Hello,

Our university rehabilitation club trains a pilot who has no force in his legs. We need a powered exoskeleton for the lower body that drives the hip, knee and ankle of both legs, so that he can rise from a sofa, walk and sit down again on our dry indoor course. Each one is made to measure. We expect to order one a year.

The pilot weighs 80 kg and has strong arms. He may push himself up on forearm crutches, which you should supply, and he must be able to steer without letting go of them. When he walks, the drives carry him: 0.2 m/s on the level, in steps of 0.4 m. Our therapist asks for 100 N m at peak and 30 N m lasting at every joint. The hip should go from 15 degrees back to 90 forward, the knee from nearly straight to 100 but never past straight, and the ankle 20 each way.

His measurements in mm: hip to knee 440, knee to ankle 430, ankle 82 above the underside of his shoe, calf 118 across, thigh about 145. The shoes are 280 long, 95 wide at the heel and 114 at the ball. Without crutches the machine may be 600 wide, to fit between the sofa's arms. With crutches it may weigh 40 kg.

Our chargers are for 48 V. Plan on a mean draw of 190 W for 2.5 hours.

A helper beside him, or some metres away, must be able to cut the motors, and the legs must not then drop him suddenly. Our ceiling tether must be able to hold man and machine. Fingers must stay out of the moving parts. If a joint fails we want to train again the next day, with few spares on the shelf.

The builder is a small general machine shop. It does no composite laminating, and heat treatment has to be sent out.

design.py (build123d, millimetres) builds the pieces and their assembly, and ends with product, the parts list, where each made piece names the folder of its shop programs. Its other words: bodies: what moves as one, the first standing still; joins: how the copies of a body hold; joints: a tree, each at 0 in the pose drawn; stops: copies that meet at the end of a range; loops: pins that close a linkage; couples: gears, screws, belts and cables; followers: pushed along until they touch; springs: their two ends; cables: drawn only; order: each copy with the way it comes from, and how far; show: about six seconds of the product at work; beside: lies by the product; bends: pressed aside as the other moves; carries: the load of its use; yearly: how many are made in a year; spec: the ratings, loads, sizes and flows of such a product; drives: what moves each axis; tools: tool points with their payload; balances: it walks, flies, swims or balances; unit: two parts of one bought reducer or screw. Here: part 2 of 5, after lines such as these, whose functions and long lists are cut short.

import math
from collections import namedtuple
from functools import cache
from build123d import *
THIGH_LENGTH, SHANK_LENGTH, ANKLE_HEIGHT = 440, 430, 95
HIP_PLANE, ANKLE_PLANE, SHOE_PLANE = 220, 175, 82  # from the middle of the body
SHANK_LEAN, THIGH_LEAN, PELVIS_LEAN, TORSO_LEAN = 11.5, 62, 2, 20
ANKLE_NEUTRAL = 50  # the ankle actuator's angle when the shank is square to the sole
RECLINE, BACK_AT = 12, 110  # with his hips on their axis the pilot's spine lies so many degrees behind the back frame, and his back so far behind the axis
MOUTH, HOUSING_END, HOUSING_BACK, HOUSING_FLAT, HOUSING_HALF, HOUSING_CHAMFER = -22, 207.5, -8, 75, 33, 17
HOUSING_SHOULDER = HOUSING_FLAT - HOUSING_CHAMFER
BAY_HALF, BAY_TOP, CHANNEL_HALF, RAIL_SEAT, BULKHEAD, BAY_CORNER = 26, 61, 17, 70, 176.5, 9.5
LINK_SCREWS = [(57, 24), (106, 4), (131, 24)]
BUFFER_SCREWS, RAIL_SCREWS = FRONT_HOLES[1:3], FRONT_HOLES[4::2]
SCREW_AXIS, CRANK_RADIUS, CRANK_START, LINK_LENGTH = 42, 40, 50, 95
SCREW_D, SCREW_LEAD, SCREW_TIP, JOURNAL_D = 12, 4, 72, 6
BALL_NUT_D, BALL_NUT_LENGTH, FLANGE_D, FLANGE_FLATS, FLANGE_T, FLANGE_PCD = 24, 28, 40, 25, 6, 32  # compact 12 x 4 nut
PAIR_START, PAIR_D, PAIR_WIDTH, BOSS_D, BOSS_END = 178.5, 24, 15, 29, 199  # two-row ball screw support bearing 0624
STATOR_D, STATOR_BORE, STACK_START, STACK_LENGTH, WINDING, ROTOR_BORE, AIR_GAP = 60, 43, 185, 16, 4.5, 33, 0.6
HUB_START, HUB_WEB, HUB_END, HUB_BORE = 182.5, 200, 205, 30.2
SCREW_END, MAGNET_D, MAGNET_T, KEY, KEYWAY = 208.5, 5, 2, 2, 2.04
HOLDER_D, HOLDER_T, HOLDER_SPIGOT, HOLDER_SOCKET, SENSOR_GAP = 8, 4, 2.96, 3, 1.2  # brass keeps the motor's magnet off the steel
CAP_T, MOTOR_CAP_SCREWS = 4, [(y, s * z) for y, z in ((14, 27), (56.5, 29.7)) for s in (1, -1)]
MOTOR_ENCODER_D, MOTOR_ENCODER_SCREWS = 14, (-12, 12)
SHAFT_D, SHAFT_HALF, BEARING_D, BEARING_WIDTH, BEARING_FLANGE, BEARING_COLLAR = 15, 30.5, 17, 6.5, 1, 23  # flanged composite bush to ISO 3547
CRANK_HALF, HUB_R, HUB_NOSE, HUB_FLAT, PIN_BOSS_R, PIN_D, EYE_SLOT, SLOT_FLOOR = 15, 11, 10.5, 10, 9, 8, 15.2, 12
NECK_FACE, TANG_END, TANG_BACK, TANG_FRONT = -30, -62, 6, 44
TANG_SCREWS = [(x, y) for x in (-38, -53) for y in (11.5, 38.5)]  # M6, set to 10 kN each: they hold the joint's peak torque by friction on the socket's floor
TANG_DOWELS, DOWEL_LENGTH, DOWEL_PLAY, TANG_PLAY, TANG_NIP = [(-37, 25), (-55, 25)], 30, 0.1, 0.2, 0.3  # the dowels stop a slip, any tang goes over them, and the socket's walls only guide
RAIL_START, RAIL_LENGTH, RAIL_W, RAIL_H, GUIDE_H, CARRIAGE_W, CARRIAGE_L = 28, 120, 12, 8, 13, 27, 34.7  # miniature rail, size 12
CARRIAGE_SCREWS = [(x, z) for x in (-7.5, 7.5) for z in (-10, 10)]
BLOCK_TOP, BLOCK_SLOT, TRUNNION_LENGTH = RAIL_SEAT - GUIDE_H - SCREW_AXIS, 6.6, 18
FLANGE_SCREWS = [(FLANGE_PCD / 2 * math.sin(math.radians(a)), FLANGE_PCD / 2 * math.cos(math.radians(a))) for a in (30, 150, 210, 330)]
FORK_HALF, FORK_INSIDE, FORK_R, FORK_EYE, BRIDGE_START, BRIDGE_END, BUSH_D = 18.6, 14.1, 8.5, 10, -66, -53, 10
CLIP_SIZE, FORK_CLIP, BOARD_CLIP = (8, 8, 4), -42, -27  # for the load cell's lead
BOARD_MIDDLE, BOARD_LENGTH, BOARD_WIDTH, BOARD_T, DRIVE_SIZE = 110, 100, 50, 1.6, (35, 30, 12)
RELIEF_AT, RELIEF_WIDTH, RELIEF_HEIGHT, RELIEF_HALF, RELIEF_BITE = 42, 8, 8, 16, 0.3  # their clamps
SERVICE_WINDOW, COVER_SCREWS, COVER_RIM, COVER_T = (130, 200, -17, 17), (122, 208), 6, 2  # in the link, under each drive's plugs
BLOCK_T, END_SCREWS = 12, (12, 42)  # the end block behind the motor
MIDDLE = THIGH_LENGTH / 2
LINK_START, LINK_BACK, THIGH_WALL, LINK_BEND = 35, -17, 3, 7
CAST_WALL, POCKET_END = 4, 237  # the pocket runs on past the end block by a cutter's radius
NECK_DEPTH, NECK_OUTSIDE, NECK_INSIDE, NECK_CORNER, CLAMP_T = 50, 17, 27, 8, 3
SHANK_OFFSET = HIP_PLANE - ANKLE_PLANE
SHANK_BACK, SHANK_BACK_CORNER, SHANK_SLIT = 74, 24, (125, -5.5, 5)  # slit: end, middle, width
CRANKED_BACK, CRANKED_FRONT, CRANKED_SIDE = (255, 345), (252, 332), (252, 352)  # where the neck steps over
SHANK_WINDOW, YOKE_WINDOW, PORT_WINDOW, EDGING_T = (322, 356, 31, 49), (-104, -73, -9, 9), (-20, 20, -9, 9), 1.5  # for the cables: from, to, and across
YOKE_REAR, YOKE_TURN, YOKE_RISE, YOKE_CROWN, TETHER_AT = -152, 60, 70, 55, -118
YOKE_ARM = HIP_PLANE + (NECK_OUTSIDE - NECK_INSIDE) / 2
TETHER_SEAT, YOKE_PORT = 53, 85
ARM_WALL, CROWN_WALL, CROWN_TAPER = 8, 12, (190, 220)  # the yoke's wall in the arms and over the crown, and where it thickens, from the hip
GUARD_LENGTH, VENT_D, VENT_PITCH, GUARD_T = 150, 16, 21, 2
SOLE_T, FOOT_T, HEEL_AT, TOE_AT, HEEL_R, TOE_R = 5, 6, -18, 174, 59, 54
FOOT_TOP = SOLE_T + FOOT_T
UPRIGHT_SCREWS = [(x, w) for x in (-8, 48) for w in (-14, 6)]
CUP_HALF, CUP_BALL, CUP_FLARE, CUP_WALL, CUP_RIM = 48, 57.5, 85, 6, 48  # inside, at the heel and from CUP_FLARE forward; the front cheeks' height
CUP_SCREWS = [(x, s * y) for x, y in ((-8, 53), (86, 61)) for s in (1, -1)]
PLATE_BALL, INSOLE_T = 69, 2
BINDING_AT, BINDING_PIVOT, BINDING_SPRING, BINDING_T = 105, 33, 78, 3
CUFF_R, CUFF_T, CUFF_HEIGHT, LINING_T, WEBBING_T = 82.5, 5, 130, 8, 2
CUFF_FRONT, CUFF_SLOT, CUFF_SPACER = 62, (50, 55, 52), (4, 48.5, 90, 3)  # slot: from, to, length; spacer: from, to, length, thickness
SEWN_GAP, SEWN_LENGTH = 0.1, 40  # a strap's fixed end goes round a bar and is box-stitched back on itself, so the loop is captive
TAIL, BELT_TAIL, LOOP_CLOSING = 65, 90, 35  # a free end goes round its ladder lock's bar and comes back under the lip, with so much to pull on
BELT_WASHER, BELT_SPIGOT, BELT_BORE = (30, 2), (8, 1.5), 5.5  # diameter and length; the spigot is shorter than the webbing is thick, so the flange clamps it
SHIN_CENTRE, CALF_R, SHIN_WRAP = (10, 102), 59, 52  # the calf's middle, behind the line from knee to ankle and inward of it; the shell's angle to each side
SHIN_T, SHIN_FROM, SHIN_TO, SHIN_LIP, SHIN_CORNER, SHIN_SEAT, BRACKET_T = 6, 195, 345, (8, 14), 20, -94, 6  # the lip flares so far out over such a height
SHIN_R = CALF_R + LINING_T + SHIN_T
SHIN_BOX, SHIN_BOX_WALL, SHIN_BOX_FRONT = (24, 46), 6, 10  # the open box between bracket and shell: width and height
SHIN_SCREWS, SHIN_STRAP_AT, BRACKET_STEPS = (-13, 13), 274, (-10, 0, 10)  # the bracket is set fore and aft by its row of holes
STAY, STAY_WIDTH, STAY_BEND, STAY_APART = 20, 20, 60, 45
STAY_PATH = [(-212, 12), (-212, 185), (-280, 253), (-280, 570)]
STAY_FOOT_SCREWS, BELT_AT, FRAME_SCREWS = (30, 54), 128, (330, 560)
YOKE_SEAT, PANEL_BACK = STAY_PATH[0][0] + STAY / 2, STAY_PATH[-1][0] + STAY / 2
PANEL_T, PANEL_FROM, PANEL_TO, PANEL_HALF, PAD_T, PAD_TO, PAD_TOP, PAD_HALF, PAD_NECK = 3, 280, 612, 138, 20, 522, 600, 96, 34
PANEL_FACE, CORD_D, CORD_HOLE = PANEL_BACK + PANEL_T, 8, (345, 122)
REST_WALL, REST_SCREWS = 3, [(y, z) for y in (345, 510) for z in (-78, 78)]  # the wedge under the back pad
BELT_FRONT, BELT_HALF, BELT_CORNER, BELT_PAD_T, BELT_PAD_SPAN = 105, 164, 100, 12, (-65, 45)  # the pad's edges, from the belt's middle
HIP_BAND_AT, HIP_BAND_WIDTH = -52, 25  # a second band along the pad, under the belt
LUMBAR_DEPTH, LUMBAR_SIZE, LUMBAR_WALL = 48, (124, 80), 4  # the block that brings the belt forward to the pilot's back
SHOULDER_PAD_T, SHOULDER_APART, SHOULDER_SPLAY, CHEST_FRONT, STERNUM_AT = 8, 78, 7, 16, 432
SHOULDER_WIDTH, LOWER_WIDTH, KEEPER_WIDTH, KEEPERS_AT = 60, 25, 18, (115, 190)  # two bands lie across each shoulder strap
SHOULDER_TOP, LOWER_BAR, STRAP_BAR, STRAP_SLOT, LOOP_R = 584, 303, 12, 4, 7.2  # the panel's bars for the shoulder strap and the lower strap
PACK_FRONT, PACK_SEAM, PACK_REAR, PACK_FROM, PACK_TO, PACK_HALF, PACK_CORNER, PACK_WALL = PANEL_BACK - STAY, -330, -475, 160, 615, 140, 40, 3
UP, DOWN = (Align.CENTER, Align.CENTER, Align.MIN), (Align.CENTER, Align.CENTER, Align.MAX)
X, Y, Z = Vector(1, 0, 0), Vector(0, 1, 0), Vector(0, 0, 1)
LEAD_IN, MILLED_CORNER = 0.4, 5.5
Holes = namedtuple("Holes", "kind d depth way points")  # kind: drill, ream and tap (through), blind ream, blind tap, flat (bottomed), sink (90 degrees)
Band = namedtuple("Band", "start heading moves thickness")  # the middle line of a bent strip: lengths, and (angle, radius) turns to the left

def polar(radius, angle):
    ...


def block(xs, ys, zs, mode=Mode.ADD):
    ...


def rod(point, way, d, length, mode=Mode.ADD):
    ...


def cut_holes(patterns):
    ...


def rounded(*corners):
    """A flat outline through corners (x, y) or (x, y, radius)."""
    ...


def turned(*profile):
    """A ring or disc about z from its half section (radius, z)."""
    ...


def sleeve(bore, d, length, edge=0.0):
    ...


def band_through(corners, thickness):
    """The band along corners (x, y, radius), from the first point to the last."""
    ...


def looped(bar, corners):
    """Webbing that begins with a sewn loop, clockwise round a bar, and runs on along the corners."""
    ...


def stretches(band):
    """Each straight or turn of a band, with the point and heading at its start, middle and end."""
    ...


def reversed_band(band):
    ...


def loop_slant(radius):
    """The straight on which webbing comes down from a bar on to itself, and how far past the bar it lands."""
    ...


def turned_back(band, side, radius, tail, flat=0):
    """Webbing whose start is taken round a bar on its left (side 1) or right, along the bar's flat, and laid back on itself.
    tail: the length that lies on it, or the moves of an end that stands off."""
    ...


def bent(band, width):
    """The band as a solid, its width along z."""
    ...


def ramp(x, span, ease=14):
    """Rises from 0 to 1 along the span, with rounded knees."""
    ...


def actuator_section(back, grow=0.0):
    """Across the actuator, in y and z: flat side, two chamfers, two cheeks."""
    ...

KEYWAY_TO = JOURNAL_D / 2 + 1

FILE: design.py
def make_windings():
    outer, inner = STATOR_D / 2 - 1.8, STATOR_BORE / 2 + 1.3
    with BuildPart() as windings:
        for z, end in ((0, -WINDING), (STACK_LENGTH, STACK_LENGTH + WINDING)):
            add(turned((inner, z), (outer, z), (outer, end, 1.5), (inner, end, 1.5)))
    return windings.part


def make_rotor():
    with BuildPart() as rotor:
        add(sleeve(ROTOR_BORE, STATOR_BORE - 2 * AIR_GAP, STACK_LENGTH + 2))
    return rotor.part


def make_ball_screw():
    r, j = SCREW_D / 2, JOURNAL_D / 2
    with BuildPart() as screw:
        add(turned((0, SCREW_TIP), (r - 0.6, SCREW_TIP), (r, SCREW_TIP + 0.6), (r, PAIR_START), (j, PAIR_START), (j, SCREW_END),
                   (HOLDER_SOCKET / 2, SCREW_END), (HOLDER_SOCKET / 2, SCREW_END - HOLDER_SOCKET), (0, SCREW_END - HOLDER_SOCKET)))
        block((KEYWAY_TO - 0.2 - KEY, j), (-KEY / 2, KEY / 2), (HUB_WEB, HUB_END - 0.4), Mode.SUBTRACT)
    return screw.part


def make_ball_nut():
    with BuildPart() as nut:
        rod((0, 0, 0), X, FLANGE_D, FLANGE_T)
        block((0, FLANGE_T), (-FLANGE_FLATS / 2, FLANGE_FLATS / 2), (-FLANGE_D, FLANGE_D), Mode.INTERSECT)
        rod((0, 0, 0), X, BALL_NUT_D, BALL_NUT_LENGTH)
        cut_holes([Holes("drill", SCREW_D, BALL_NUT_LENGTH, X, [(0, 0, 0)]), Holes("drill", 3.4, FLANGE_T, X, [(0, y, z) for y, z in FLANGE_SCREWS])])
    return nut.part


def make_key():
    with BuildPart() as key:
        block((KEYWAY_TO - 0.2 - KEY, KEYWAY_TO - 0.2), (-KEY / 2, KEY / 2), (HUB_WEB, HUB_END - 0.5))
    return key.part


def make_joint_bush():
    bore, r = SHAFT_D / 2 + 0.02, BEARING_D / 2
    with BuildPart() as bush:
        add(turned((bore + 0.3, 0), (BEARING_COLLAR / 2, 0), (BEARING_COLLAR / 2, BEARING_FLANGE), (r, BEARING_FLANGE), (r, BEARING_WIDTH - 0.6), (r - 0.3, BEARING_WIDTH),
                   (bore + 0.2, BEARING_WIDTH), (bore, BEARING_WIDTH - 0.3), (bore, 0.3)))
    return bush.part


def make_trunnion_pin():
    with BuildPart() as pin:
        add(sleeve(0, PIN_D, TRUNNION_LENGTH, 0.6))
        rod((0, 0, 0), Z, 4.2, 8, Mode.SUBTRACT)  # its pulling thread
    return pin.part


def make_lead_clip():
    with BuildPart() as clip:
        Box(*CLIP_SIZE, align=UP)
        rod((-CLIP_SIZE[0] / 2, 0, CLIP_SIZE[2] / 2), X, 2, CLIP_SIZE[0], Mode.SUBTRACT)
    return clip.part


def rail_section(play):
    w, n = RAIL_W / 2 + play, RAIL_W / 2 - 1 + play
    half = [(0, w), (3.6, w), (4.6, n), (5.4, n), (6.4, w), (RAIL_H + play, w)]
    return rounded(*[(RAIL_SEAT - h, z) for h, z in half], *[(RAIL_SEAT - h, -z) for h, z in half[::-1]])


def make_rail():
    with BuildPart() as rail:
        extrude(Plane.YZ.offset(RAIL_START) * rail_section(0), RAIL_LENGTH, dir=X)
        cut_holes([Holes("drill", 3, RAIL_H, -Y, [(x, RAIL_SEAT, 0) for x in RAIL_SCREWS])])
    return rail.part


def make_carriage():
    top = RAIL_SEAT - GUIDE_H
    with BuildPart() as carriage:
        block((-11, 11), (top, RAIL_SEAT - 3), (-CARRIAGE_W / 2, CARRIAGE_W / 2))
        block((-CARRIAGE_L / 2, CARRIAGE_L / 2), (top + 0.5, RAIL_SEAT - 3), (0.4 - CARRIAGE_W / 2, CARRIAGE_W / 2 - 0.4))
        extrude(Plane.YZ.offset(-CARRIAGE_L) * rail_section(0.1), 2 * CARRIAGE_L, dir=X, mode=Mode.SUBTRACT)
        cut_holes([Holes("drill", 3, 4, Y, [(x, top, z) for x, z in CARRIAGE_SCREWS])])
    return carriage.part


def make_load_cell():
    with BuildPart() as cell:
        Cylinder(11, 9)
        rod((9, 0, 0), X, 8, LINK_LENGTH + BRIDGE_END - 9)
        rod((12, 0, 0), X, 14, 12.5)
        Sphere(7.98, mode=Mode.SUBTRACT)
    return cell.part


def make_load_cell_ball():
    with BuildPart() as ball:
        Sphere(7.95)
        Box(20, 20, 12, mode=Mode.INTERSECT)
        Cylinder(5.2, EYE_SLOT - 0.2)
        Cylinder(PIN_D / 2, EYE_SLOT, mode=Mode.SUBTRACT)
    return ball.part


def make_bush():
    with BuildPart() as bush:
        add(turned((PIN_D / 2 + 0.02, -1), (7.5, -1), (7.5, 0), (BUSH_D / 2, 0), (BUSH_D / 2, 4.5), (PIN_D / 2 + 0.02, 4.5)))
    return bush.part


def make_motor_encoder():
    with BuildPart() as encoder:
        with BuildSketch():
            RectangleRounded(20, 31, 3)
            with Locations(*[(0, y) for y in MOTOR_ENCODER_SCREWS]):
                Circle(1.6, mode=Mode.SUBTRACT)
        extrude(amount=BOARD_T)
        rod((0, 0, -1.5), Z, MOTOR_ENCODER_D, 6.5)
        rod((0, 0, -1.5), Z, HOLDER_D + 3, 1.5 + SCREW_END + HOLDER_T + SENSOR_GAP - HOUSING_END - CAP_T, Mode.SUBTRACT)
    return encoder.part


def make_joint_encoder():
    with BuildPart() as encoder:
        Cylinder(8, 1.2, align=UP)
        Box(5, 5, 2.6, align=UP)
    return encoder.part


def make_servo_drive():
    with BuildPart() as drive:
        Box(*DRIVE_SIZE, align=UP)
        fillet(drive.edges().filter_by(Axis.Z), 1.5)
    return drive.part


# ================================================================ links
THIGH_SIDE = HOUSING_HALF + THIGH_WALL / 2
THIGH_BAND = band_through([(HOUSING_SHOULDER, THIGH_SIDE), (LINK_BACK - THIGH_WALL / 2, THIGH_SIDE, LINK_BEND + THIGH_WALL / 2),
                           (LINK_BACK - THIGH_WALL / 2, -THIGH_SIDE, LINK_BEND + THIGH_WALL / 2), (HOUSING_SHOULDER, -THIGH_SIDE)], THIGH_WALL)
THIGH_SCREWS = [(y, s * (x - MIDDLE)) for x, y in LINK_SCREWS for s in (1, -1)] + [(y, 0) for y in END_SCREWS]


THIGH_WEB = LINK_BACK - THIGH_WALL
THIGH_TAPS = [Holes("tap", 3, THIGH_WALL, X, [(THIGH_WEB, 0, s * (MIDDLE - x)) for x in COVER_SCREWS for s in (1, -1)])]


def window(x0, x1, z0, z1, grow=0.0):
    return rounded(*[(x, z, 7 + grow) for x, z in ((x0 - grow, z0 - grow), (x1 + grow, z0 - grow), (x1 + grow, z1 + grow), (x0 - grow, z1 + grow))])


def service_opening(grow=0.0):
    return window(*SERVICE_WINDOW, grow)


def make_service_cover():
    with BuildPart() as cover:
        with BuildSketch():
            with Locations((sum(COVER_SCREWS) / 2, 0)):
                RectangleRounded(COVER_SCREWS[1] - COVER_SCREWS[0] + 2 * COVER_RIM, 2 * (SERVICE_WINDOW[3] + COVER_RIM), COVER_RIM)
        extrude(amount=COVER_T)
        cut_holes([Holes("drill", 3.4, COVER_T, Z, [(x, 0, 0) for x in COVER_SCREWS])])
    return cover.part


def make_thigh_link():
    """A channel along z, open to the front."""
    with BuildPart() as link:
        add(bent(THIGH_BAND, THIGH_LENGTH - 2 * LINK_START))
        fillet(link.edges().filter_by(Axis.Y).group_by(Axis.X)[-1], 14)
        for s in (1, -1):  # a window under each drive's plugs
            extrude(Plane((THIGH_WEB, 0, s * MIDDLE), x_dir=-s * Z, z_dir=X) * service_opening(), THIGH_WALL, mode=Mode.SUBTRACT)
        cut_holes([Holes("drill", 5.5, 100, Y, [(x, -50, z) for x, z in THIGH_SCREWS]), *THIGH_TAPS,
                   Holes("drill", 4.5, THIGH_WALL, X, [(THIGH_WEB, 0, s * (MIDDLE - RELIEF_AT)) for s in (1, -1)])])
    return link.part


CHAMFER_MIDDLE = (HOUSING_FLAT - HOUSING_CHAMFER / 2, HOUSING_HALF - HOUSING_CHAMFER / 2)
END_BLOCK_HOLES = [
    *[Holes("tap", 5, 13, -s * Y, [(y, s * HOUSING_HALF, BLOCK_T / 2) for y in END_SCREWS]) for s in (1, -1)],
    *[Holes("blind tap", 4, 8, -polar(1, s * 45), [(CHAMFER_MIDDLE[0], s * CHAMFER_MIDDLE[1], BLOCK_T / 2)]) for s in (1, -1)],
]


def make_end_block():
    """Stands behind the motor, ties the link's cheeks together and takes the cuff"""
    with BuildPart() as body:
        extrude(actuator_section(0), BLOCK_T)
        extrude(rounded((-1, -20), (60, -20, 12), (60, 20, 12), (-1, 20)), BLOCK_T, mode=Mode.SUBTRACT)
        cut_holes(END_BLOCK_HOLES)
    return body.part


def make_motor_guard():
    """Perforated, over the two hot motors of a thigh."""
    faces = [((HOUSING_FLAT, 0), Y)] + [((CHAMFER_MIDDLE[0], s * CHAMFER_MIDDLE[1]), Vector(0, 1, s).normalized()) for s in (1, -1)]
    with BuildPart() as guard:
        extrude(Plane.YZ * actuator_section(HOUSING_SHOULDER + 0.3, GUARD_T), GUARD_LENGTH / 2, dir=X, both=True)
        extrude(Plane.YZ * actuator_section(0), GUARD_LENGTH, dir=X, both=True, mode=Mode.SUBTRACT)
        for (y, z), way in faces:
            cut_holes([Holes("drill", VENT_D, GUARD_T, way, [(k * VENT_PITCH, y, z) for k in (-3, -2, -1, 1, 2, 3)])])
        cut_holes([Holes("drill", 4.5, GUARD_T, way, [(0, y, z)]) for (y, z), way in faces[1:]])
    return guard.part


NECK_END = SHANK_LENGTH + NECK_FACE
SHANK_SIDE = HOUSING_HALF + CAST_WALL
SHANK_STATIONS = list(range(POCKET_END, 368, 10))
HOLLOW_END = 360


def shank_row(x, wall=0.0):
    """Front, back, inner and outer side of the right shank at x above the ankle, and its two corner radii."""
    def sizes(at):
        back, side = ramp(at, CRANKED_BACK), ramp(at, CRANKED_SIDE)
        return (LINK_BACK - CAST_WALL + (CAST_WALL - LINK_BACK - NECK_DEPTH) * ramp(at, CRANKED_FRONT), SHANK_BACK * (1 - back),
                -SHANK_SIDE + (SHANK_OFFSET - NECK_INSIDE + SHANK_SIDE) * side, SHANK_SIDE + (SHANK_OFFSET + NECK_OUTSIDE - SHANK_SIDE) * side)
    faces = [v + way * wall * math.hypot(1, (b - a) / 2) for v, a, b, way in zip(sizes(x), sizes(x - 1), sizes(x + 1), (1, -1, 1, -1))]
    return *faces, NECK_CORNER - wall, SHANK_BACK_CORNER + (NECK_CORNER - SHANK_BACK_CORNER) * ramp(x, CRANKED_BACK) - wall


def shank_section(x, wall=0.0):
    front, back, inner, outer, small, large = shank_row(x, wall)
    return (Plane.YZ.offset(x) * rounded((front, inner, small), (back, inner, large), (back, outer, large), (front, outer, small))).face()


@cache
def shank_skin():
    with BuildPart(mode=Mode.PRIVATE) as skin:
        loft([shank_section(x) for x in SHANK_STATIONS])
        extrude(shank_section(POCKET_END), POCKET_END - LINK_START, dir=-X)
        block((LINK_START, POCKET_END - 3), (0, HOUSING_SHOULDER), (-SHANK_SIDE, SHANK_SIDE))  # the cheeks are flat to their rims
        extrude(shank_section(SHANK_STATIONS[-1]), NECK_END - SHANK_STATIONS[-1], dir=X)
    return skin.part


@cache
def shank_hollow():
    """The cored room in the neck"""
    with BuildPart(mode=Mode.PRIVATE) as hollow:
        loft([shank_section(x, CAST_WALL) for x in (POCKET_END - 3, *SHANK_STATIONS[1:-1], HOLLOW_END)])
    return hollow.part


def make_edging(opening, depth=CAST_WALL):
    """Rubber edge strip round a cable window; its two lips are left out"""
    with BuildPart() as edging:
        extrude(window(*opening), depth)
        extrude(window(*opening, -EDGING_T), depth, mode=Mode.SUBTRACT)
    return edging.part


def make_shank_edging():
    """The same strip, laid along the slope of the neck's back."""
    start, end, low, high = SHANK_WINDOW
    stations = [start + (end - start) * k / 4 for k in range(5)]
    with BuildPart() as edging:
        extrude(rounded(*[(x, shank_row(x)[1]) for x in stations], *[(x, shank_row(x, CAST_WALL)[1]) for x in stations[::-1]]), high - low, both=True)
        ring = Plane.XZ.offset(-SHANK_BACK) * make_edging((start, end, (low - high) / 2, (high - low) / 2), 2 * SHANK_BACK)
        add(ring, mode=Mode.INTERSECT)
    return edging.part


SOCKET_RIM = CRANK_HALF - TANG_NIP


def tang_outline(past):
    """The tang with its play, run on so far past the neck's end."""
    play, end, front = TANG_PLAY, TANG_END - 0.3, NECK_FACE + past
    return rounded((end, TANG_BACK - play, MILLED_CORNER), (front, TANG_BACK - play), (front, TANG_FRONT + play), (end, TANG_FRONT + play, MILLED_CORNER))


def tang_socket():
    """Room for a crank's tang and for its clamp plate, which bears on the tang alone; open toward +z, in the crank's frame."""
    with BuildPart(mode=Mode.PRIVATE) as socket:
        extrude(Plane.XY.offset(-CRANK_HALF) * tang_outline(1), 2 * CRANK_HALF)
        block((TANG_END - 0.5, NECK_FACE + 1), (-5, NECK_DEPTH + 5), (SOCKET_RIM, NECK_OUTSIDE + 5))
    return socket.part


def socket_holes(place, way):
    """The threads and dowel holes in a socket's floor. place: turns the crank's x and y into a point on the floor; way: down through it."""
    return [Holes(kind, d, NECK_INSIDE - CRANK_HALF, way, [place(x, y) for x, y in points]) for kind, d, points in (("tap", 6, TANG_SCREWS), ("ream", PIN_D - 0.02, TANG_DOWELS))]


def shank_holes(side):
    """side: 1 right, -1 left."""
    screws = LINK_SCREWS + [(MIDDLE, y) for y in END_SCREWS]
    return [*[Holes("drill", 5.5, CAST_WALL, -s * Z, [(x, y, s * SHANK_SIDE) for x, y in screws]) for s in (1, -1)],
            Holes("tap", 4, CAST_WALL, Y, [(MIDDLE, LINK_BACK - CAST_WALL, 0)]),
            Holes("tap", 3, CAST_WALL, Y, [(x, LINK_BACK - CAST_WALL, 0) for x in COVER_SCREWS]),
            *socket_holes(lambda x, y: (SHANK_LENGTH + x, -y, side * (SHANK_OFFSET - CRANK_HALF)), -side * Z)]


@cache
def make_right_shank():
    """In the ankle actuator's frame."""
    with BuildPart() as shank:
        add(shank_skin())
        add(shank_hollow(), mode=Mode.SUBTRACT)
        extrude(Plane.XZ.offset(20) * window(*SHANK_WINDOW), 55, dir=Y, mode=Mode.SUBTRACT)
        extrude(Plane.XZ.offset(-LINK_BACK) * rounded((0, -HOUSING_HALF), (POCKET_END, -HOUSING_HALF), (POCKET_END, HOUSING_HALF), (0, HOUSING_HALF)), 100, dir=Y, mode=Mode.SUBTRACT)
        extrude(rounded((0, HOUSING_SHOULDER), (POCKET_END, HOUSING_SHOULDER), (POCKET_END, 100), (0, 100)), 50, both=True, mode=Mode.SUBTRACT)
        extrude(Plane.XZ.offset(-LINK_BACK) * service_opening(), CAST_WALL + 1, dir=-Y, mode=Mode.SUBTRACT)
        with BuildSketch():  # the slits let the cheeks close on the actuator
            with Locations((LINK_START, SHANK_SLIT[1])):
                SlotOverall(2 * (SHANK_SLIT[0] - LINK_START), SHANK_SLIT[2])
        extrude(amount=50, both=True, mode=Mode.SUBTRACT)
        add(Pos(SHANK_LENGTH, 0, SHANK_OFFSET) * tang_socket().mirror(Plane.XZ), mode=Mode.SUBTRACT)
        cut_holes(shank_holes(1))
    return shank.part


def make_left_shank():
    return mirror(make_right_shank(), Plane.XY)


TORSO_IN_PELVIS = Rot(0, 0, PELVIS_LEAN - TORSO_LEAN)
YOKE_STRAIGHT = -YOKE_REAR - YOKE_TURN  # from the hip to where the arm turns inward
YOKE_MIDDLE = YOKE_STRAIGHT + YOKE_TURN * math.pi / 2 + YOKE_ARM - YOKE_TURN
YOKE_LOFT, YOKE_HOLLOW = 76, 70


def yoke_point(s):
    """The yoke's middle line, s along its plan from the right hip."""
    side, s = (1, s) if s <= YOKE_MIDDLE else (-1, 2 * YOKE_MIDDLE - s)
    turn = min(max((s - YOKE_STRAIGHT) / YOKE_TURN, 0), math.pi / 2)
    inward = YOKE_TURN * (1 - math.cos(turn)) + max(s - YOKE_STRAIGHT - YOKE_TURN * math.pi / 2, 0)
    risen = ramp(s, (160, YOKE_MIDDLE - YOKE_CROWN - 25), 30)
    return Vector(-min(s, YOKE_STRAIGHT) - YOKE_TURN * math.sin(turn), NECK_DEPTH / 2 + YOKE_RISE * risen, side * (YOKE_ARM - inward))


def yoke_plane(s):
    """Square to the middle line; its x is up, its y inward."""
    along = (yoke_point(s + 0.01) - yoke_point(s - 0.01)).normalized()
    return Plane(yoke_point(s), x_dir=Y - along * along.Y, z_dir=along)


def port_plane(side):
    """On the middle line, looking at the window where that leg's cables enter."""
    across = yoke_plane(YOKE_MIDDLE - side * YOKE_PORT)
    return Plane(across.origin, x_dir=across.z_dir, z_dir=-across.y_dir)


def yoke_row(s, wall=0.0):
    """A plumb plane across the yoke, so that its flanks leave the sand; and the section's half height, half width and corner radius."""
    along = yoke_plane(s).z_dir
    level = along - Y * along.Y
    return Plane(yoke_point(s), x_dir=Y, z_dir=level), (NECK_DEPTH / 2 - wall) / level.length, (NECK_OUTSIDE + NECK_INSIDE) / 2 - wall, NECK_CORNER - min(wall, CAST_WALL)


def yoke_section(s, wall=0.0):
    plane, a, b, r = yoke_row(s, wall)
    return (plane * rounded((-a, -b, r), (a, -b, r), (a, b, r), (-a, b, r))).face()


def yoke_stations(start, steps=34):
    return [start + 2 * (YOKE_MIDDLE - start) * k / steps for k in range(steps + 1)]


def yoke_wall(s):
    """Thickest over the crown, where the windows open the twisted box."""
    from_hip = min(s, 2 * YOKE_MIDDLE - s)
    return ARM_WALL + (CROWN_WALL - ARM_WALL) * ramp(from_hip, CROWN_TAPER)


def yoke_loft(start, inside=False):
    with BuildPart(mode=Mode.PRIVATE) as body:
        loft([yoke_section(s, yoke_wall(s) if inside else 0) for s in yoke_stations(start)])
    return body.part


TETHER = [Vector(TETHER_AT, TETHER_SEAT, s * 211) for s in (1, -1)]
YOKE_HOLES = [
    *[pattern for s in (1, -1) for pattern in socket_holes(lambda x, y: (x, y, s * (HIP_PLANE - CRANK_HALF)), -s * Z)],
    Holes("tap", 12, 22, -Y, TETHER),
    Holes("tap", 6, 24, polar(1, PELVIS_LEAN - TORSO_LEAN), [(TORSO_IN_PELVIS * Pos(YOKE_SEAT, y, s * STAY_APART)).position for y in STAY_FOOT_SCREWS for s in (1, -1)]),
]
YOKE_PARTING, STAY_PAD_HALF, STAY_PAD_DEPTH, TETHER_BOSS = NECK_CORNER, 11, 12, 34  # the mould parts where the arms' flanks begin


def stay_pad():
    """Side view of a wedge on the crown, which leans with the back frame and takes a back stay"""
    top, way = (TORSO_IN_PELVIS * Pos(YOKE_SEAT, STAY_FOOT_SCREWS[1] + 8)).position, polar(1, 90 + PELVIS_LEAN - TORSO_LEAN)
    foot = top - way * (top.Y - YOKE_RISE - YOKE_PARTING) / way.Y
    return rounded((foot.X, foot.Y), (top.X + STAY_PAD_DEPTH, foot.Y), (top.X + STAY_PAD_DEPTH, top.Y), (top.X, top.Y))


@cache
def yoke_skin():
    with BuildPart(mode=Mode.PRIVATE) as skin:
        add(yoke_loft(YOKE_LOFT))
        for s in (YOKE_LOFT, 2 * YOKE_MIDDLE - YOKE_LOFT):
            extrude(yoke_section(s), YOKE_LOFT + NECK_FACE, dir=X)
        for point in TETHER:
            rod(point, -Y, TETHER_BOSS, 10)
        for s in (1, -1):
            extrude(Plane.XY.offset(s * STAY_APART) * stay_pad(), STAY_PAD_HALF, both=True)
    return skin.part


@cache
def yoke_hollow():
    """The cored room and its four cable windows"""
    with BuildPart(mode=Mode.PRIVATE) as hollow:
        add(yoke_loft(YOKE_HOLLOW, inside=True))
        for s in (1, -1):
            rod(TETHER[s < 0], -Y, TETHER_BOSS, 21, Mode.SUBTRACT)
            extrude(Plane.XY.offset(s * STAY_APART) * stay_pad(), STAY_PAD_HALF, both=True, mode=Mode.SUBTRACT)
            extrude(Pos(0, 15, s * YOKE_ARM) * (Plane.XZ * window(*YOKE_WINDOW)), 30, dir=-Y)
            extrude(port_plane(s) * window(*PORT_WINDOW), 40)
    return hollow.part


def make_pelvis_yoke():
    """In the frame of the hip cranks."""
    with BuildPart() as yoke:
        add(yoke_skin())
        add(yoke_hollow(), mode=Mode.SUBTRACT)
        socket = Pos(0, 0, HIP_PLANE) * tang_socket()
        add([socket, socket.mirror(Plane.XY)], mode=Mode.SUBTRACT)
        cut_holes(YOKE_HOLES)
    return yoke.part


# ================================================================ foot
def from_foot(x, z):
    """A point forward of and above the ankle axis, in the frame of the ankle's crank."""
    point = polar(x, 270 - ANKLE_NEUTRAL) + polar(z, -ANKLE_NEUTRAL)
    return point.X, point.Y


UPRIGHT_BASE = FOOT_TOP - ANKLE_HEIGHT


def upright_holes(side):
    return [*socket_holes(lambda x, y: (x, y, -side * CRANK_HALF), -side * Z),
            Holes("blind tap", 6, 12, Vector(from_foot(0, 1)), [(*from_foot(x, UPRIGHT_BASE), side * w) for x, w in UPRIGHT_SCREWS])]


@cache
def make_right_upright():
    with BuildPart() as upright:
        extrude(Plane.XY.offset(-NECK_INSIDE) * rounded((NECK_FACE, 0, 1), (-80, 0, 10), (*from_foot(64, UPRIGHT_BASE), 2), (*from_foot(-24, UPRIGHT_BASE), 2), (NECK_FACE, 72, 6)), NECK_INSIDE + SOCKET_RIM)
        add(tang_socket(), mode=Mode.SUBTRACT)
        cut_holes(upright_holes(1))
    return upright.part


def make_left_upright():
    return mirror(make_right_upright(), Plane.XY)


UPRIGHT_FEET = [(x, ANKLE_PLANE - SHOE_PLANE + w) for x, w in UPRIGHT_SCREWS]


def foot_holes(thickness, upright_hole, cup_hole):
    return [Holes("drill", d, thickness, Z, [(x, y, 0) for x, y in points]) for d, points in ((upright_hole, UPRIGHT_FEET), (cup_hole, CUP_SCREWS))]


def foot_sheet(thickness, holes):
    tab = ANKLE_PLANE - SHOE_PLANE + NECK_OUTSIDE
    with BuildPart() as sheet:
        extrude(rounded((HEEL_AT - HEEL_R, -HEEL_R, HEEL_R - 1), (115, -PLATE_BALL, 200), (TOE_AT + TOE_R, 12 - TOE_R, TOE_R - 10), (TOE_AT + TOE_R, TOE_R - 12, TOE_R - 10), (120, PLATE_BALL, 60),
                        (86, PLATE_BALL, 15), (68, tab, 10), (-28, tab, 10), (-38, HEEL_R - 2, 8), (HEEL_AT - HEEL_R, 35, 30)), thickness)
        cut_holes(holes)
    return sheet.part


FOOT_HOLES = foot_holes(FOOT_T, 6.6, 4.5)


def make_foot_plate():  # turned over for the other foot
    return foot_sheet(FOOT_T, FOOT_HOLES)


def make_sole():
    return foot_sheet(SOLE_T, foot_holes(SOLE_T, 13, 10))


def cup_plan(grow, *toe):
    """Round at the heel, flaring to the ball of the foot; toe: the corners of one side from there on."""
    heel, ball = CUP_HALF + grow, CUP_BALL + grow
    half = [(HEEL_AT - heel, heel * (1 - (CUP_BALL - CUP_HALF) / (CUP_FLARE - HEEL_AT)), heel - 1), (CUP_FLARE, ball, 100), *(toe or [(140, ball, 0)])]
    return rounded(*half, *[(x, -y, r) for x, y, r in half[::-1]])


def make_insole():
    with BuildPart() as insole:
        extrude(cup_plan(-3.5, (135, CUP_BALL - 3.5, 100), (TOE_AT + TOE_R - 9, TOE_R - 19, TOE_R - 19)), INSOLE_T)
    return insole.part

def make_heel_cup():
    outside = CUP_BALL + CUP_WALL
    with BuildPart() as cup:
        extrude(Plane.XY.offset(FOOT_TOP) * cup_plan(CUP_WALL), 80)
        extrude(Plane.XY.offset(FOOT_TOP) * cup_plan(0), 80, mode=Mode.SUBTRACT)
        extrude(Plane.XZ * rounded((-80, 0), (130, 0), (122, CUP_RIM, 12), (90, CUP_RIM, 12), (72, 28, 10), (34, 28, 20), (-25, 84, 20), (-80, 84)), 70, both=True, mode=Mode.INTERSECT)
        extrude(Plane.YZ.offset(-40) * rounded((-32, 0), (32, 0), (32, 56, 16), (-32, 56, 16)), 40, dir=-X, mode=Mode.SUBTRACT)
        lead_in = rounded((1 - CUP_BALL, CUP_RIM - 10), (CUP_BALL - 1, CUP_RIM - 10), (CUP_BALL + 4.5, CUP_RIM + 1), (-CUP_BALL - 4.5, CUP_RIM + 1))  # guides the shoe's welt in
        extrude(Plane.YZ.offset(60) * lead_in, 80, dir=X, mode=Mode.SUBTRACT)
        for x, y in CUP_SCREWS:
            rod((x, y, FOOT_TOP), Z, 11, 14)
        cut_holes([Holes("drill", 5, 10, Z, [(x, y, FOOT_TOP) for x, y in CUP_SCREWS]), *[Holes("drill", 6, CUP_WALL, -s * Y, [(BINDING_AT, s * outside, BINDING_PIVOT)]) for s in (1, -1)]])
    return cup.part


BINDING_R = CUP_BALL + CUP_WALL + BINDING_T / 2
RATCHET_FROM, RATCHET_SCREW = 62, 70
INSTEP_BAND = Band((-BINDING_R, BINDING_PIVOT - 12), 90, [BINDING_SPRING - BINDING_PIVOT + 12, (-180, BINDING_R), BINDING_SPRING - RATCHET_FROM], BINDING_T)
INSTEP_PAD_BAND = Band((-BINDING_R + (BINDING_T + LINING_T) / 2, BINDING_SPRING - 4), 90, [4, (-180, BINDING_R - (BINDING_T + LINING_T) / 2), 4], LINING_T)


def make_instep_strap():
    with BuildPart() as strap:
        add(bent(INSTEP_BAND, 26))
        cut_holes([Holes("drill", 5.5, 10, X, [(-BINDING_R - 5, BINDING_PIVOT, 0)]), Holes("drill", 4.5, 10, X, [(BINDING_R - 5, RATCHET_SCREW, 0)])])
    return strap.part


def make_instep_pad():
    return bent(INSTEP_PAD_BAND, 70)


def make_ratchet():
    """Snowboard ratchet with its toothed strap, bought."""
    inside, base = BINDING_R - BINDING_T / 2, BINDING_R + BINDING_T / 2
    with BuildPart() as ratchet:
        extrude(rounded((inside, BINDING_PIVOT - 12), (base, BINDING_PIVOT - 12), (base, 54), (base + 4, 60), (base + 4, 64), (base, 64), (base, 60), (inside, 56)), 11, both=True)
        extrude(rounded((base, RATCHET_FROM), (base + 12, RATCHET_FROM, 4), (base + 16, 92, 10), (base + 9, 114, 3), (base, 114)), 16, both=True)
        block((base + 7, base + 20), (70, 86), (-11, 11), Mode.SUBTRACT)
        block((base + 7, base + 20), (96, 108), (-9, 9), Mode.SUBTRACT)
        cut_holes([Holes("drill", 5.5, BINDING_T, X, [(inside, BINDING_PIVOT, 0)]), Holes("drill", 4, 7, X, [(base, RATCHET_SCREW, 0)])])
    return ratchet.part


# ================================================================ cuffs: x toward the actuator's flat side, y inward from the link, z along the leg
BUCKLES = {20: (56, 26), 25: (64, 33), 38: (78, 45), 50: (88, 57)}  # webbing: length, width
BUCKLE_T, BUCKLE_BAR, BUCKLE_LIP = 10, 4, 4
BUCKLE_BEND = (BUCKLE_BAR + WEBBING_T) / 2
LADDER = loop_slant(BUCKLE_BEND)[1] + BUCKLE_LIP  # from a ladder lock's bar to the buckle's end


def buckle_gap(webbing):
    """From a buckle's middle to the bar of each ladder lock."""
    return BUCKLES[webbing][0] / 2 - LADDER


def buckled(band, side, tail=TAIL):
    """Webbing that starts under a buckle's bar, with its end threaded round the bar and back under the lip."""
    return turned_back(band, side, BUCKLE_BEND, tail)


CUFF_MIDDLE, THIGH_FRONT, THIGH_CORNER, LINING_FRONT, STRAP_PAD = CUFF_T / 2 + CUFF_R, 85, 12, CUFF_SLOT[0] - 1, (124, 70)
THIGH_CUFF_BAND = Band((CUFF_FRONT, CUFF_T / 2), 180, [CUFF_FRONT, (-180, CUFF_R), CUFF_FRONT], CUFF_T)
THIGH_LINING_BAND = Band((LINING_FRONT, CUFF_T + LINING_T / 2), 180, [LINING_FRONT, (-180, CUFF_R - (CUFF_T + LINING_T) / 2), LINING_FRONT], LINING_T)
THIGH_SEWN, THIGH_PAD_AT = 55, THIGH_FRONT - 1.5 * WEBBING_T - SEWN_GAP  # the sewn end lies inside, under the pad
THIGH_RUN = band_through([(CUFF_SLOT[1], -WEBBING_T / 2), (THIGH_FRONT, -WEBBING_T / 2, THIGH_CORNER), (THIGH_FRONT, CUFF_MIDDLE - buckle_gap(50))], WEBBING_T)
THIGH_STRAP_BAND = buckled(reversed_band(turned_back(THIGH_RUN, 1, (CUFF_T + WEBBING_T) / 2, THIGH_SEWN, CUFF_FRONT - CUFF_SLOT[1])), 1)
CUFF_HOLES, CUFF_SINK = [Holes("drill", 5.5, CUFF_T, -Y, [(x, CUFF_T, 0) for x in END_SCREWS])], 11.3


def make_thigh_cuff():
    with BuildPart() as cuff:
        add(bent(THIGH_CUFF_BAND, CUFF_HEIGHT))
        fillet([e for e in cuff.edges().filter_by(Axis.Y) if e.center().X > 1], 25)
        with BuildSketch(Plane.XZ):
            with Locations((sum(CUFF_SLOT[:2]) / 2, 0)):
                RectangleRounded(CUFF_SLOT[1] - CUFF_SLOT[0], CUFF_SLOT[2], 0.8)
        extrude(amount=-2 * CUFF_MIDDLE, mode=Mode.SUBTRACT)
        cut_holes([*CUFF_HOLES, CUFF_HOLES[0]._replace(kind="sink", d=CUFF_SINK)])
    return cuff.part


def make_cuff_spacer():  # spreads the cuff's load along the link, and leaves room for the strap's loop
    start, end, length, thickness = CUFF_SPACER
    with BuildPart() as spacer:
        extrude(rounded(*[(x, s * length / 2, 6) for x, s in ((start, -1), (end, -1), (end, 1), (start, 1))]), thickness)
        cut_holes([Holes("drill", 5.5, thickness, Z, [(x, 0, 0) for x in END_SCREWS])])
    return spacer.part


def make_thigh_lining():  # covers all the metal that faces the thigh, and the sunk screws
    return bent(THIGH_LINING_BAND, CUFF_HEIGHT - 4)


def make_thigh_strap():  # one of two halves, which the buckle joins
    return bent(THIGH_STRAP_BAND, 50)


def make_thigh_strap_pad():  # under straps and buckle
    with BuildPart() as pad:
        with BuildSketch():
            RectangleRounded(*STRAP_PAD, 15)
        extrude(amount=LINING_T)
    return pad.part


SHIN_INWARD, BRACKET_FRONT = SHIN_CENTRE[1] - SHANK_SIDE, 60
BRACKET_BAND = band_through([(BRACKET_FRONT, BRACKET_T / 2), (SHIN_SEAT - BRACKET_T / 2, BRACKET_T / 2, 51), (SHIN_SEAT - BRACKET_T / 2, SHIN_INWARD + 14)], BRACKET_T)
SHIN_LINING_R, SHIN_STRAP_R, CALF_BACK = CALF_R + LINING_T / 2, SHIN_R + WEBBING_T / 2, CALF_R + WEBBING_T / 2
SHIN_LINING_EDGE, SHIN_EDGE, LINING_RUN_OUT = polar(SHIN_LINING_R, 180 + SHIN_WRAP - 4), polar(SHIN_STRAP_R, 180 + SHIN_WRAP), 4
SHIN_LINING_START = SHIN_LINING_EDGE + polar(LINING_RUN_OUT, 270 + SHIN_WRAP - 4)
SHIN_LINING_BAND = Band((SHIN_LINING_START.X, SHIN_LINING_START.Y), 90 + SHIN_WRAP - 4, [LINING_RUN_OUT, (8 - 2 * SHIN_WRAP, SHIN_LINING_R), LINING_RUN_OUT], LINING_T)
CALF_SIDE, CALF_CORNER = CALF_BACK + 1.5, 20
SHIN_STRAP_EASE = (CALF_SIDE + SHIN_EDGE.Y) / (1 - math.sin(math.radians(SHIN_WRAP)))
SHIN_STRAP_HALF = [CALF_SIDE - CALF_CORNER - buckle_gap(38), (-90, CALF_CORNER), CALF_BACK - CALF_CORNER - SHIN_EDGE.X - SHIN_STRAP_EASE * math.cos(math.radians(SHIN_WRAP)), (SHIN_WRAP - 90, SHIN_STRAP_EASE)]
SHIN_RUN = Band((CALF_BACK, -buckle_gap(38)), 270, [*SHIN_STRAP_HALF, (-2 * SHIN_WRAP, SHIN_STRAP_R), *SHIN_STRAP_HALF[::-1]], WEBBING_T)
SHIN_STRAP_BAND = buckled(reversed_band(buckled(SHIN_RUN, 1)), -1)
BRACKET_HOLES = [Holes("drill", 5.5, BRACKET_T, Y, [(x + step, 0, 0) for x in END_SCREWS for step in BRACKET_STEPS]),
                 Holes("drill", 4.5, BRACKET_T, -X, [(SHIN_SEAT, SHIN_INWARD, z) for z in SHIN_SCREWS])]


def make_shin_bracket():
    with BuildPart() as bracket:
        add(bent(BRACKET_BAND, 50))
        fillet(bracket.edges().filter_by(Axis.Y).group_by(Axis.X)[-1] + bracket.edges().filter_by(Axis.X).group_by(Axis.Y)[-1], 8)
        cut_holes(BRACKET_HOLES)
    return bracket.part


def make_shin_shell():
    """About the calf's own axis, z from the ankle. It covers the front of the shin, and the strap takes the calf."""
    seat, inside, (flare, lip), (width, height) = SHIN_SEAT - SHIN_CENTRE[0], SHIN_R - SHIN_T, SHIN_LIP, SHIN_BOX
    half, knee = SHIN_R * math.sin(math.radians(SHIN_WRAP)) + 0.1, SHIN_TO - lip
    with BuildPart() as shell:
        with BuildSketch(Plane.XZ.rotated((0, 0, 180 - SHIN_WRAP))):
            add(rounded((inside, SHIN_FROM), (SHIN_R, SHIN_FROM), (SHIN_R, knee, 12), (SHIN_R + flare, SHIN_TO, 1.5), (inside + flare, SHIN_TO, 1.5), (inside, knee + 1, 16)))
        revolve(axis=Axis.Z, revolution_arc=2 * SHIN_WRAP)
        outline = rounded((-half, SHIN_FROM - 1, SHIN_CORNER), (half, SHIN_FROM - 1, SHIN_CORNER), (half, SHIN_TO + 1, 2 * SHIN_CORNER), (-half, SHIN_TO + 1, 2 * SHIN_CORNER))
        extrude(Plane.YZ * outline, 2 * SHIN_R, dir=-X, mode=Mode.INTERSECT)
        with BuildSketch(Plane.XZ):
            with Locations(((seat + 2 - SHIN_R) / 2, MIDDLE)):
                Rectangle(2 - SHIN_R - seat, height)
            with Locations(((seat + SHIN_BOX_FRONT - SHIN_R - 2) / 2, MIDDLE)):
                RectangleRounded(-SHIN_R - 2 - seat - SHIN_BOX_FRONT, height - 2 * SHIN_BOX_WALL, 4, mode=Mode.SUBTRACT)
        extrude(amount=width / 2, both=True)
        cut_holes([Holes("drill", 5, SHIN_BOX_FRONT, X, [(seat, 0, MIDDLE + z) for z in SHIN_SCREWS])])
    return shell.part


def make_shin_lining():
    return bent(SHIN_LINING_BAND, SHIN_TO - SHIN_FROM - 2 * SHIN_LIP[1])


def make_shin_strap():
    return bent(SHIN_STRAP_BAND, 38)


def make_belt_washer():
    """Its flange lies on z = 0, with the spigot below"""
    (flange, thickness), (spigot, length) = BELT_WASHER, BELT_SPIGOT
    with BuildPart() as washer:
        add(turned((BELT_BORE / 2, -length), (spigot / 2, -length), (spigot / 2, 0), (flange / 2, 0), (flange / 2, thickness), (BELT_BORE / 2, thickness)))
    return washer.part


def make_buckle(webbing):
    """Side-release buckle, shut: its back on x = 0, the strap along y. At each end a bar and a lip make a ladder lock."""
    (length, width), bar, slot = BUCKLES[webbing], buckle_gap(webbing), webbing + 1
    with BuildPart() as buckle:
        with BuildSketch(Plane.YZ):
            RectangleRounded(length, width, 2)
            with Locations((0, width / 2), (0, -width / 2)):
                Ellipse(length / 7, width / 10, mode=Mode.SUBTRACT)
        extrude(amount=BUCKLE_T)
        for s in (1, -1):
            block((0, BUCKLE_T), (s * (bar - BUCKLE_BEND - WEBBING_T), s * (length / 2 - BUCKLE_LIP)), (-slot / 2, slot / 2), Mode.SUBTRACT)
            block((0, WEBBING_T + SEWN_GAP), (s * bar, s * length), (-slot / 2, slot / 2), Mode.SUBTRACT)
            rod((BUCKLE_BAR / 2, s * bar, -slot / 2), Z, BUCKLE_BAR, slot)
    return buckle.part


# ================================================================ back frame and harness, in the torso's frame
STAY_BAND = band_through([STAY_PATH[0], *[(*p, STAY_BEND) for p in STAY_PATH[1:-1]], STAY_PATH[-1]], STAY)
STAY_HOLES = [Holes("drill", d, STAY, -X, [(face, y, 0) for y in heights]) for d, face, heights in ((6.6, YOKE_SEAT, STAY_FOOT_SCREWS), (5.5, YOKE_SEAT, [BELT_AT]), (5.5, PANEL_BACK, FRAME_SCREWS))]
FRAME_POINTS = [(y, s * STAY_APART) for y in FRAME_SCREWS for s in (1, -1)]


def make_back_stay():  # square bar
    with BuildPart() as stay:
        add(bent(STAY_BAND, STAY_WIDTH))
        cut_holes(STAY_HOLES)
    return stay.part


def make_back_panel():
    """Flat, x up the spine."""
    with BuildPart() as panel:
        extrude(rounded((PANEL_FROM, -PANEL_HALF, 20), (PANEL_TO, 15 - PANEL_HALF, 15), (PANEL_TO, PANEL_HALF - 15, 15), (PANEL_FROM, PANEL_HALF, 20)), PANEL_T)
        with BuildSketch():  # windows behind the pad, and a slot each side of every strap's bar
            with Locations(*[(430, z) for z in (-72, 0, 72)]):
                RectangleRounded(140, 40, 15)
            for height, width in ((SHOULDER_TOP, SHOULDER_WIDTH), (LOWER_BAR, LOWER_WIDTH)):
                with Locations(*[Location((SHOULDER_TOP, s * SHOULDER_APART), -s * SHOULDER_SPLAY) * Pos(height - SHOULDER_TOP) for s in (1, -1)]):
                    with GridLocations(STRAP_BAR + STRAP_SLOT, 1, 2, 1):
                        RectangleRounded(STRAP_SLOT, width + 2, 0.8)
        extrude(amount=PANEL_T, mode=Mode.SUBTRACT)
        cut_holes([Holes("drill", 5.5, PANEL_T, Z, [(y, z, 0) for y, z in FRAME_POINTS]), Holes("drill", 4.5, PANEL_T, Z, [(y, z, 0) for y, z in REST_SCREWS]),
                   Holes("drill", CORD_D + 1, PANEL_T, Z, [(CORD_HOLE[0], s * CORD_HOLE[1], 0) for s in (1, -1)])])
    return panel.part


PAD_SEAT, KEY_WAY = -BACK_AT - WEBBING_T - PAD_T, 18  # the pad's back, from the pilot's spine; the holes over the lower frame screws


def up_spine(y):
    """How far up the pilot's spine the pad's seat is, at this height on the frame."""
    return (y - PAD_SEAT * math.sin(math.radians(RECLINE))) / math.cos(math.radians(RECLINE))


def pad_outline(height, inset=0):
    """It leaves the frame's upper bolts and the straps' loops free."""
    half = [(height(PANEL_FROM) + inset, PAD_HALF - inset, 20 - inset), (height(PAD_TO) - inset, PAD_HALF - inset, 25 - inset),
            (height(PAD_TO) - inset, PAD_NECK - inset, 12 + inset), (height(PAD_TOP) - inset, PAD_NECK - inset, 20 - inset)]
    return rounded(*half, *[(y, -z, r) for y, z, r in half[::-1]])


def make_back_rest():
    """A hollow wedge on the panel, x up the frame; its face is parallel to the pilot's spine"""
    face = Plane((0, 0, PAD_SEAT / math.cos(math.radians(RECLINE)) - PANEL_FACE), z_dir=(math.sin(math.radians(RECLINE)), 0, math.cos(math.radians(RECLINE))))
    deep = face.origin.Z
    with BuildPart(mode=Mode.PRIVATE) as hollow:
        extrude(pad_outline(float, REST_WALL), deep)
        split(bisect_by=face.offset(-REST_WALL), keep=Keep.BOTTOM)
        block((PANEL_FROM, PAD_TOP), (-REST_WALL / 2, REST_WALL / 2), (0, deep), Mode.SUBTRACT)
        for y, z in REST_SCREWS:
            rod((y, z, 0), Z, 12, deep, Mode.SUBTRACT)
    with BuildPart() as rest:
        extrude(pad_outline(float), deep)
        split(bisect_by=face, keep=Keep.BOTTOM)
        add(hollow.part, mode=Mode.SUBTRACT)
        cut_holes([Holes("drill", 5, 10, Z, [(y, z, 0) for y, z in REST_SCREWS]), Holes("drill", KEY_WAY, deep, Z, [(y, z, 0) for y, z in FRAME_POINTS[:2]])])
    return rest.part


def back_cushion(thickness):
    """x up the pilot's spine."""
    with BuildPart() as sheet:
        extrude(pad_outline(up_spine), thickness)
        cut_holes([Holes("drill", KEY_WAY, thickness, Z, [(up_spine(y) - 2, z, 0) for y, z in FRAME_POINTS[:2]])])
    return sheet.part


def make_back_pad():
    return back_cushion(PAD_T)


def make_back_cover():
    return back_cushion(WEBBING_T)


BELT_SEAT = YOKE_SEAT + LUMBAR_DEPTH
BELT_REAR, BELT_NOSE, BELT_INSET = BELT_SEAT + WEBBING_T / 2, BELT_CORNER + 20, (WEBBING_T + BELT_PAD_T) / 2
BELT_RUN = band_through([(BELT_FRONT, -buckle_gap(50)), (BELT_FRONT, -BELT_HALF, BELT_NOSE), (BELT_REAR, -BELT_HALF, BELT_CORNER),
                         (BELT_REAR, BELT_HALF, BELT_CORNER), (BELT_FRONT, BELT_HALF, BELT_NOSE), (BELT_FRONT, buckle_gap(50))], WEBBING_T)
BELT_BAND = buckled(reversed_band(buckled(BELT_RUN, 1)), -1, [BUCKLE_LIP + 1, (-90, BUCKLE_BEND), BELT_TAIL])


def round_back(inset, thickness):
    """A layer that follows the belt from one side round the back to the other."""
    side, corner = BELT_FRONT - BELT_NOSE - BELT_REAR - BELT_CORNER, (-90, BELT_CORNER - inset)
    return Band((BELT_FRONT - BELT_NOSE, inset - BELT_HALF), 180, [side, corner, 2 * (BELT_HALF - BELT_CORNER), corner, side], thickness)


BELT_PAD_BAND, HIP_BAND = round_back(BELT_INSET, BELT_PAD_T), round_back(0, WEBBING_T)
BELT_PAD_MIDDLE = sum(BELT_PAD_SPAN) / 2


def make_lumbar_block():  # open above and below; each screw passes through a web
    width, height = LUMBAR_SIZE
    with BuildPart() as body:
        with BuildSketch():
            with Locations((LUMBAR_DEPTH / 2, 0)):
                RectangleRounded(LUMBAR_DEPTH, width, 3)
                RectangleRounded(LUMBAR_DEPTH - 2 * LUMBAR_WALL, 2 * STAY_APART - STAY_WIDTH, 6, mode=Mode.SUBTRACT)
        extrude(amount=height / 2, both=True)
        for s in (1, -1):
            with BuildSketch(Plane.XZ.offset(s * (STAY_APART - STAY_WIDTH / 2 - 1))):
                with Locations(*[(LUMBAR_DEPTH / 2, way * (height / 4 + 2)) for way in (1, -1)]):
                    RectangleRounded(LUMBAR_DEPTH - 2 * LUMBAR_WALL, height / 2 - 14, 6)
            extrude(amount=s * width / 2, mode=Mode.SUBTRACT)
        cut_holes([Holes("drill", 5.5, LUMBAR_DEPTH, X, [(0, s * STAY_APART, 0) for s in (1, -1)])])
    return body.part


def make_waist_belt():
    with BuildPart() as belt:
        add(bent(BELT_BAND, 50))
        cut_holes([Holes("drill", BELT_SPIGOT[0] + 0.2, 10, X, [(BELT_SEAT, s * STAY_APART, 0) for s in (1, -1)])])
    return belt.part


def make_belt_pad():
    with BuildPart() as pad:
        add(bent(BELT_PAD_BAND, BELT_PAD_SPAN[1] - BELT_PAD_SPAN[0]))
        fillet(pad.edges().filter_by(Axis.Y).group_by(Axis.X)[-1].group_by(Axis.Z)[0], 35)
        cut_holes([Holes("drill", BELT_WASHER[0] + 1, 20, X, [(BELT_SEAT, s * STAY_APART, BELT_PAD_MIDDLE) for s in (1, -1)])])
    return pad.part


def make_hip_band():
    return bent(HIP_BAND, HIP_BAND_WIDTH)


PANEL_MIDDLE, ARMPIT, SHOULDER_PAD_FROM = PANEL_BACK + PANEL_T / 2, (-68, 309), 64
SHOULDER_BAND = looped((PANEL_MIDDLE, SHOULDER_TOP), [(CHEST_FRONT, 538, 99), (CHEST_FRONT, 373, 84), ARMPIT])
SHOULDER_INSET = (WEBBING_T + SHOULDER_PAD_T) / 2
SHOULDER_CREST, SHOULDER_SLOPE = list(stretches(SHOULDER_BAND))[4][1][0]
SHOULDER_PAD_START = SHOULDER_CREST + polar(SHOULDER_PAD_FROM, SHOULDER_SLOPE) + polar(SHOULDER_INSET, SHOULDER_SLOPE - 90)
SHOULDER_PAD_BAND = Band((SHOULDER_PAD_START.X, SHOULDER_PAD_START.Y), SHOULDER_SLOPE, [SHOULDER_BAND.moves[4] - SHOULDER_PAD_FROM,
                         *[(move[0], move[1] - SHOULDER_INSET) if isinstance(move, tuple) else move for move in SHOULDER_BAND.moves[5:]]], SHOULDER_PAD_T)
ARMPIT_HEADING = math.degrees(math.atan2(ARMPIT[1] - 373, ARMPIT[0] - CHEST_FRONT))
TAB_SEWN, SIDE_BUCKLE_AT, STRAP_KNEE = 40, 34, 88  # back from the shoulder strap's end, and on from it


def past_armpit(along, out=0):
    """A point so far on from the shoulder strap's end, in the layer of webbing that lies on it."""
    point = Vector(ARMPIT) + polar(along, ARMPIT_HEADING) + polar(WEBBING_T + out, ARMPIT_HEADING + 90)
    return point.X, point.Y


TAB_END, LOWER_END = SIDE_BUCKLE_AT - buckle_gap(LOWER_WIDTH), SIDE_BUCKLE_AT + buckle_gap(LOWER_WIDTH)
STRAP_TAB_BAND = buckled(band_through([past_armpit(TAB_END), past_armpit(-TAB_SEWN)], WEBBING_T), -1, SEWN_LENGTH)
LOWER_STRAP_BAND = buckled(reversed_band(looped((PANEL_MIDDLE, LOWER_BAR), [(*past_armpit(STRAP_KNEE), 35), past_armpit(LOWER_END)])), 1)
STERNUM_FACE = CHEST_FRONT + WEBBING_T
STERNUM_BAND = buckled(band_through([(STERNUM_FACE, buckle_gap(20)), (STERNUM_FACE, 120)], WEBBING_T), -1)


def make_shoulder_strap():
    return bent(SHOULDER_BAND, SHOULDER_WIDTH)


def make_shoulder_pad():
    return bent(SHOULDER_PAD_BAND, SHOULDER_WIDTH)


def make_shoulder_band():
    with BuildPart() as band:
        Box(KEEPER_WIDTH, SHOULDER_WIDTH, WEBBING_T, align=UP)
    return band.part


def make_strap_tab():  # sewn round one bar of the buckle that tightens and frees the shoulder strap
    return bent(STRAP_TAB_BAND, LOWER_WIDTH)


def make_lower_strap():
    return bent(LOWER_STRAP_BAND, LOWER_WIDTH)


def make_sternum_strap():
    return bent(STERNUM_BAND, 20)


def make_eye_bolt():
    """Eye to DIN 580 M12."""
    with BuildPart() as eye:
        add(turned((0, -20.5), (5, -20.5), (6, -19.5), (6, 0), (15, 0), (15, 4.5), (10.5, 9), (0, 9)))
        with Locations(Location((0, 0, 26.5), (90, 0, 0))):
            Torus(20.5, 6)
    return eye.part


def make_tether_link():
    """Pear-shaped, of 8 mm wire; it bears on the eye at the origin."""
    with BuildPart() as hook:
        with BuildLine(Plane.YZ) as wire:
            FilletPolyline((-11, -4), (11, -4), (16, 56), (-16, 56), radius=10, close=True)
        with BuildSketch(Plane(wire.line @ 0, z_dir=wire.line % 0)):
            Circle(4)
        sweep(path=wire.wire())
    return hook.part


# ================================================================ backpack, in the torso's frame
def pack_section(x, inset):
    low, high, half = PACK_FROM + inset, PACK_TO - inset, PACK_HALF - inset
    cut, r = PACK_CORNER - inset * (2 - math.sqrt(2)), 30 - inset
    return (Plane.YZ.offset(x) * rounded((low, cut - half, r), (low + cut, -half, r), (high - cut, -half, r), (high, cut - half, r),
                                         (high, half - cut, r), (high - cut, half, r), (low + cut, half, r), (low, half - cut, r))).face()
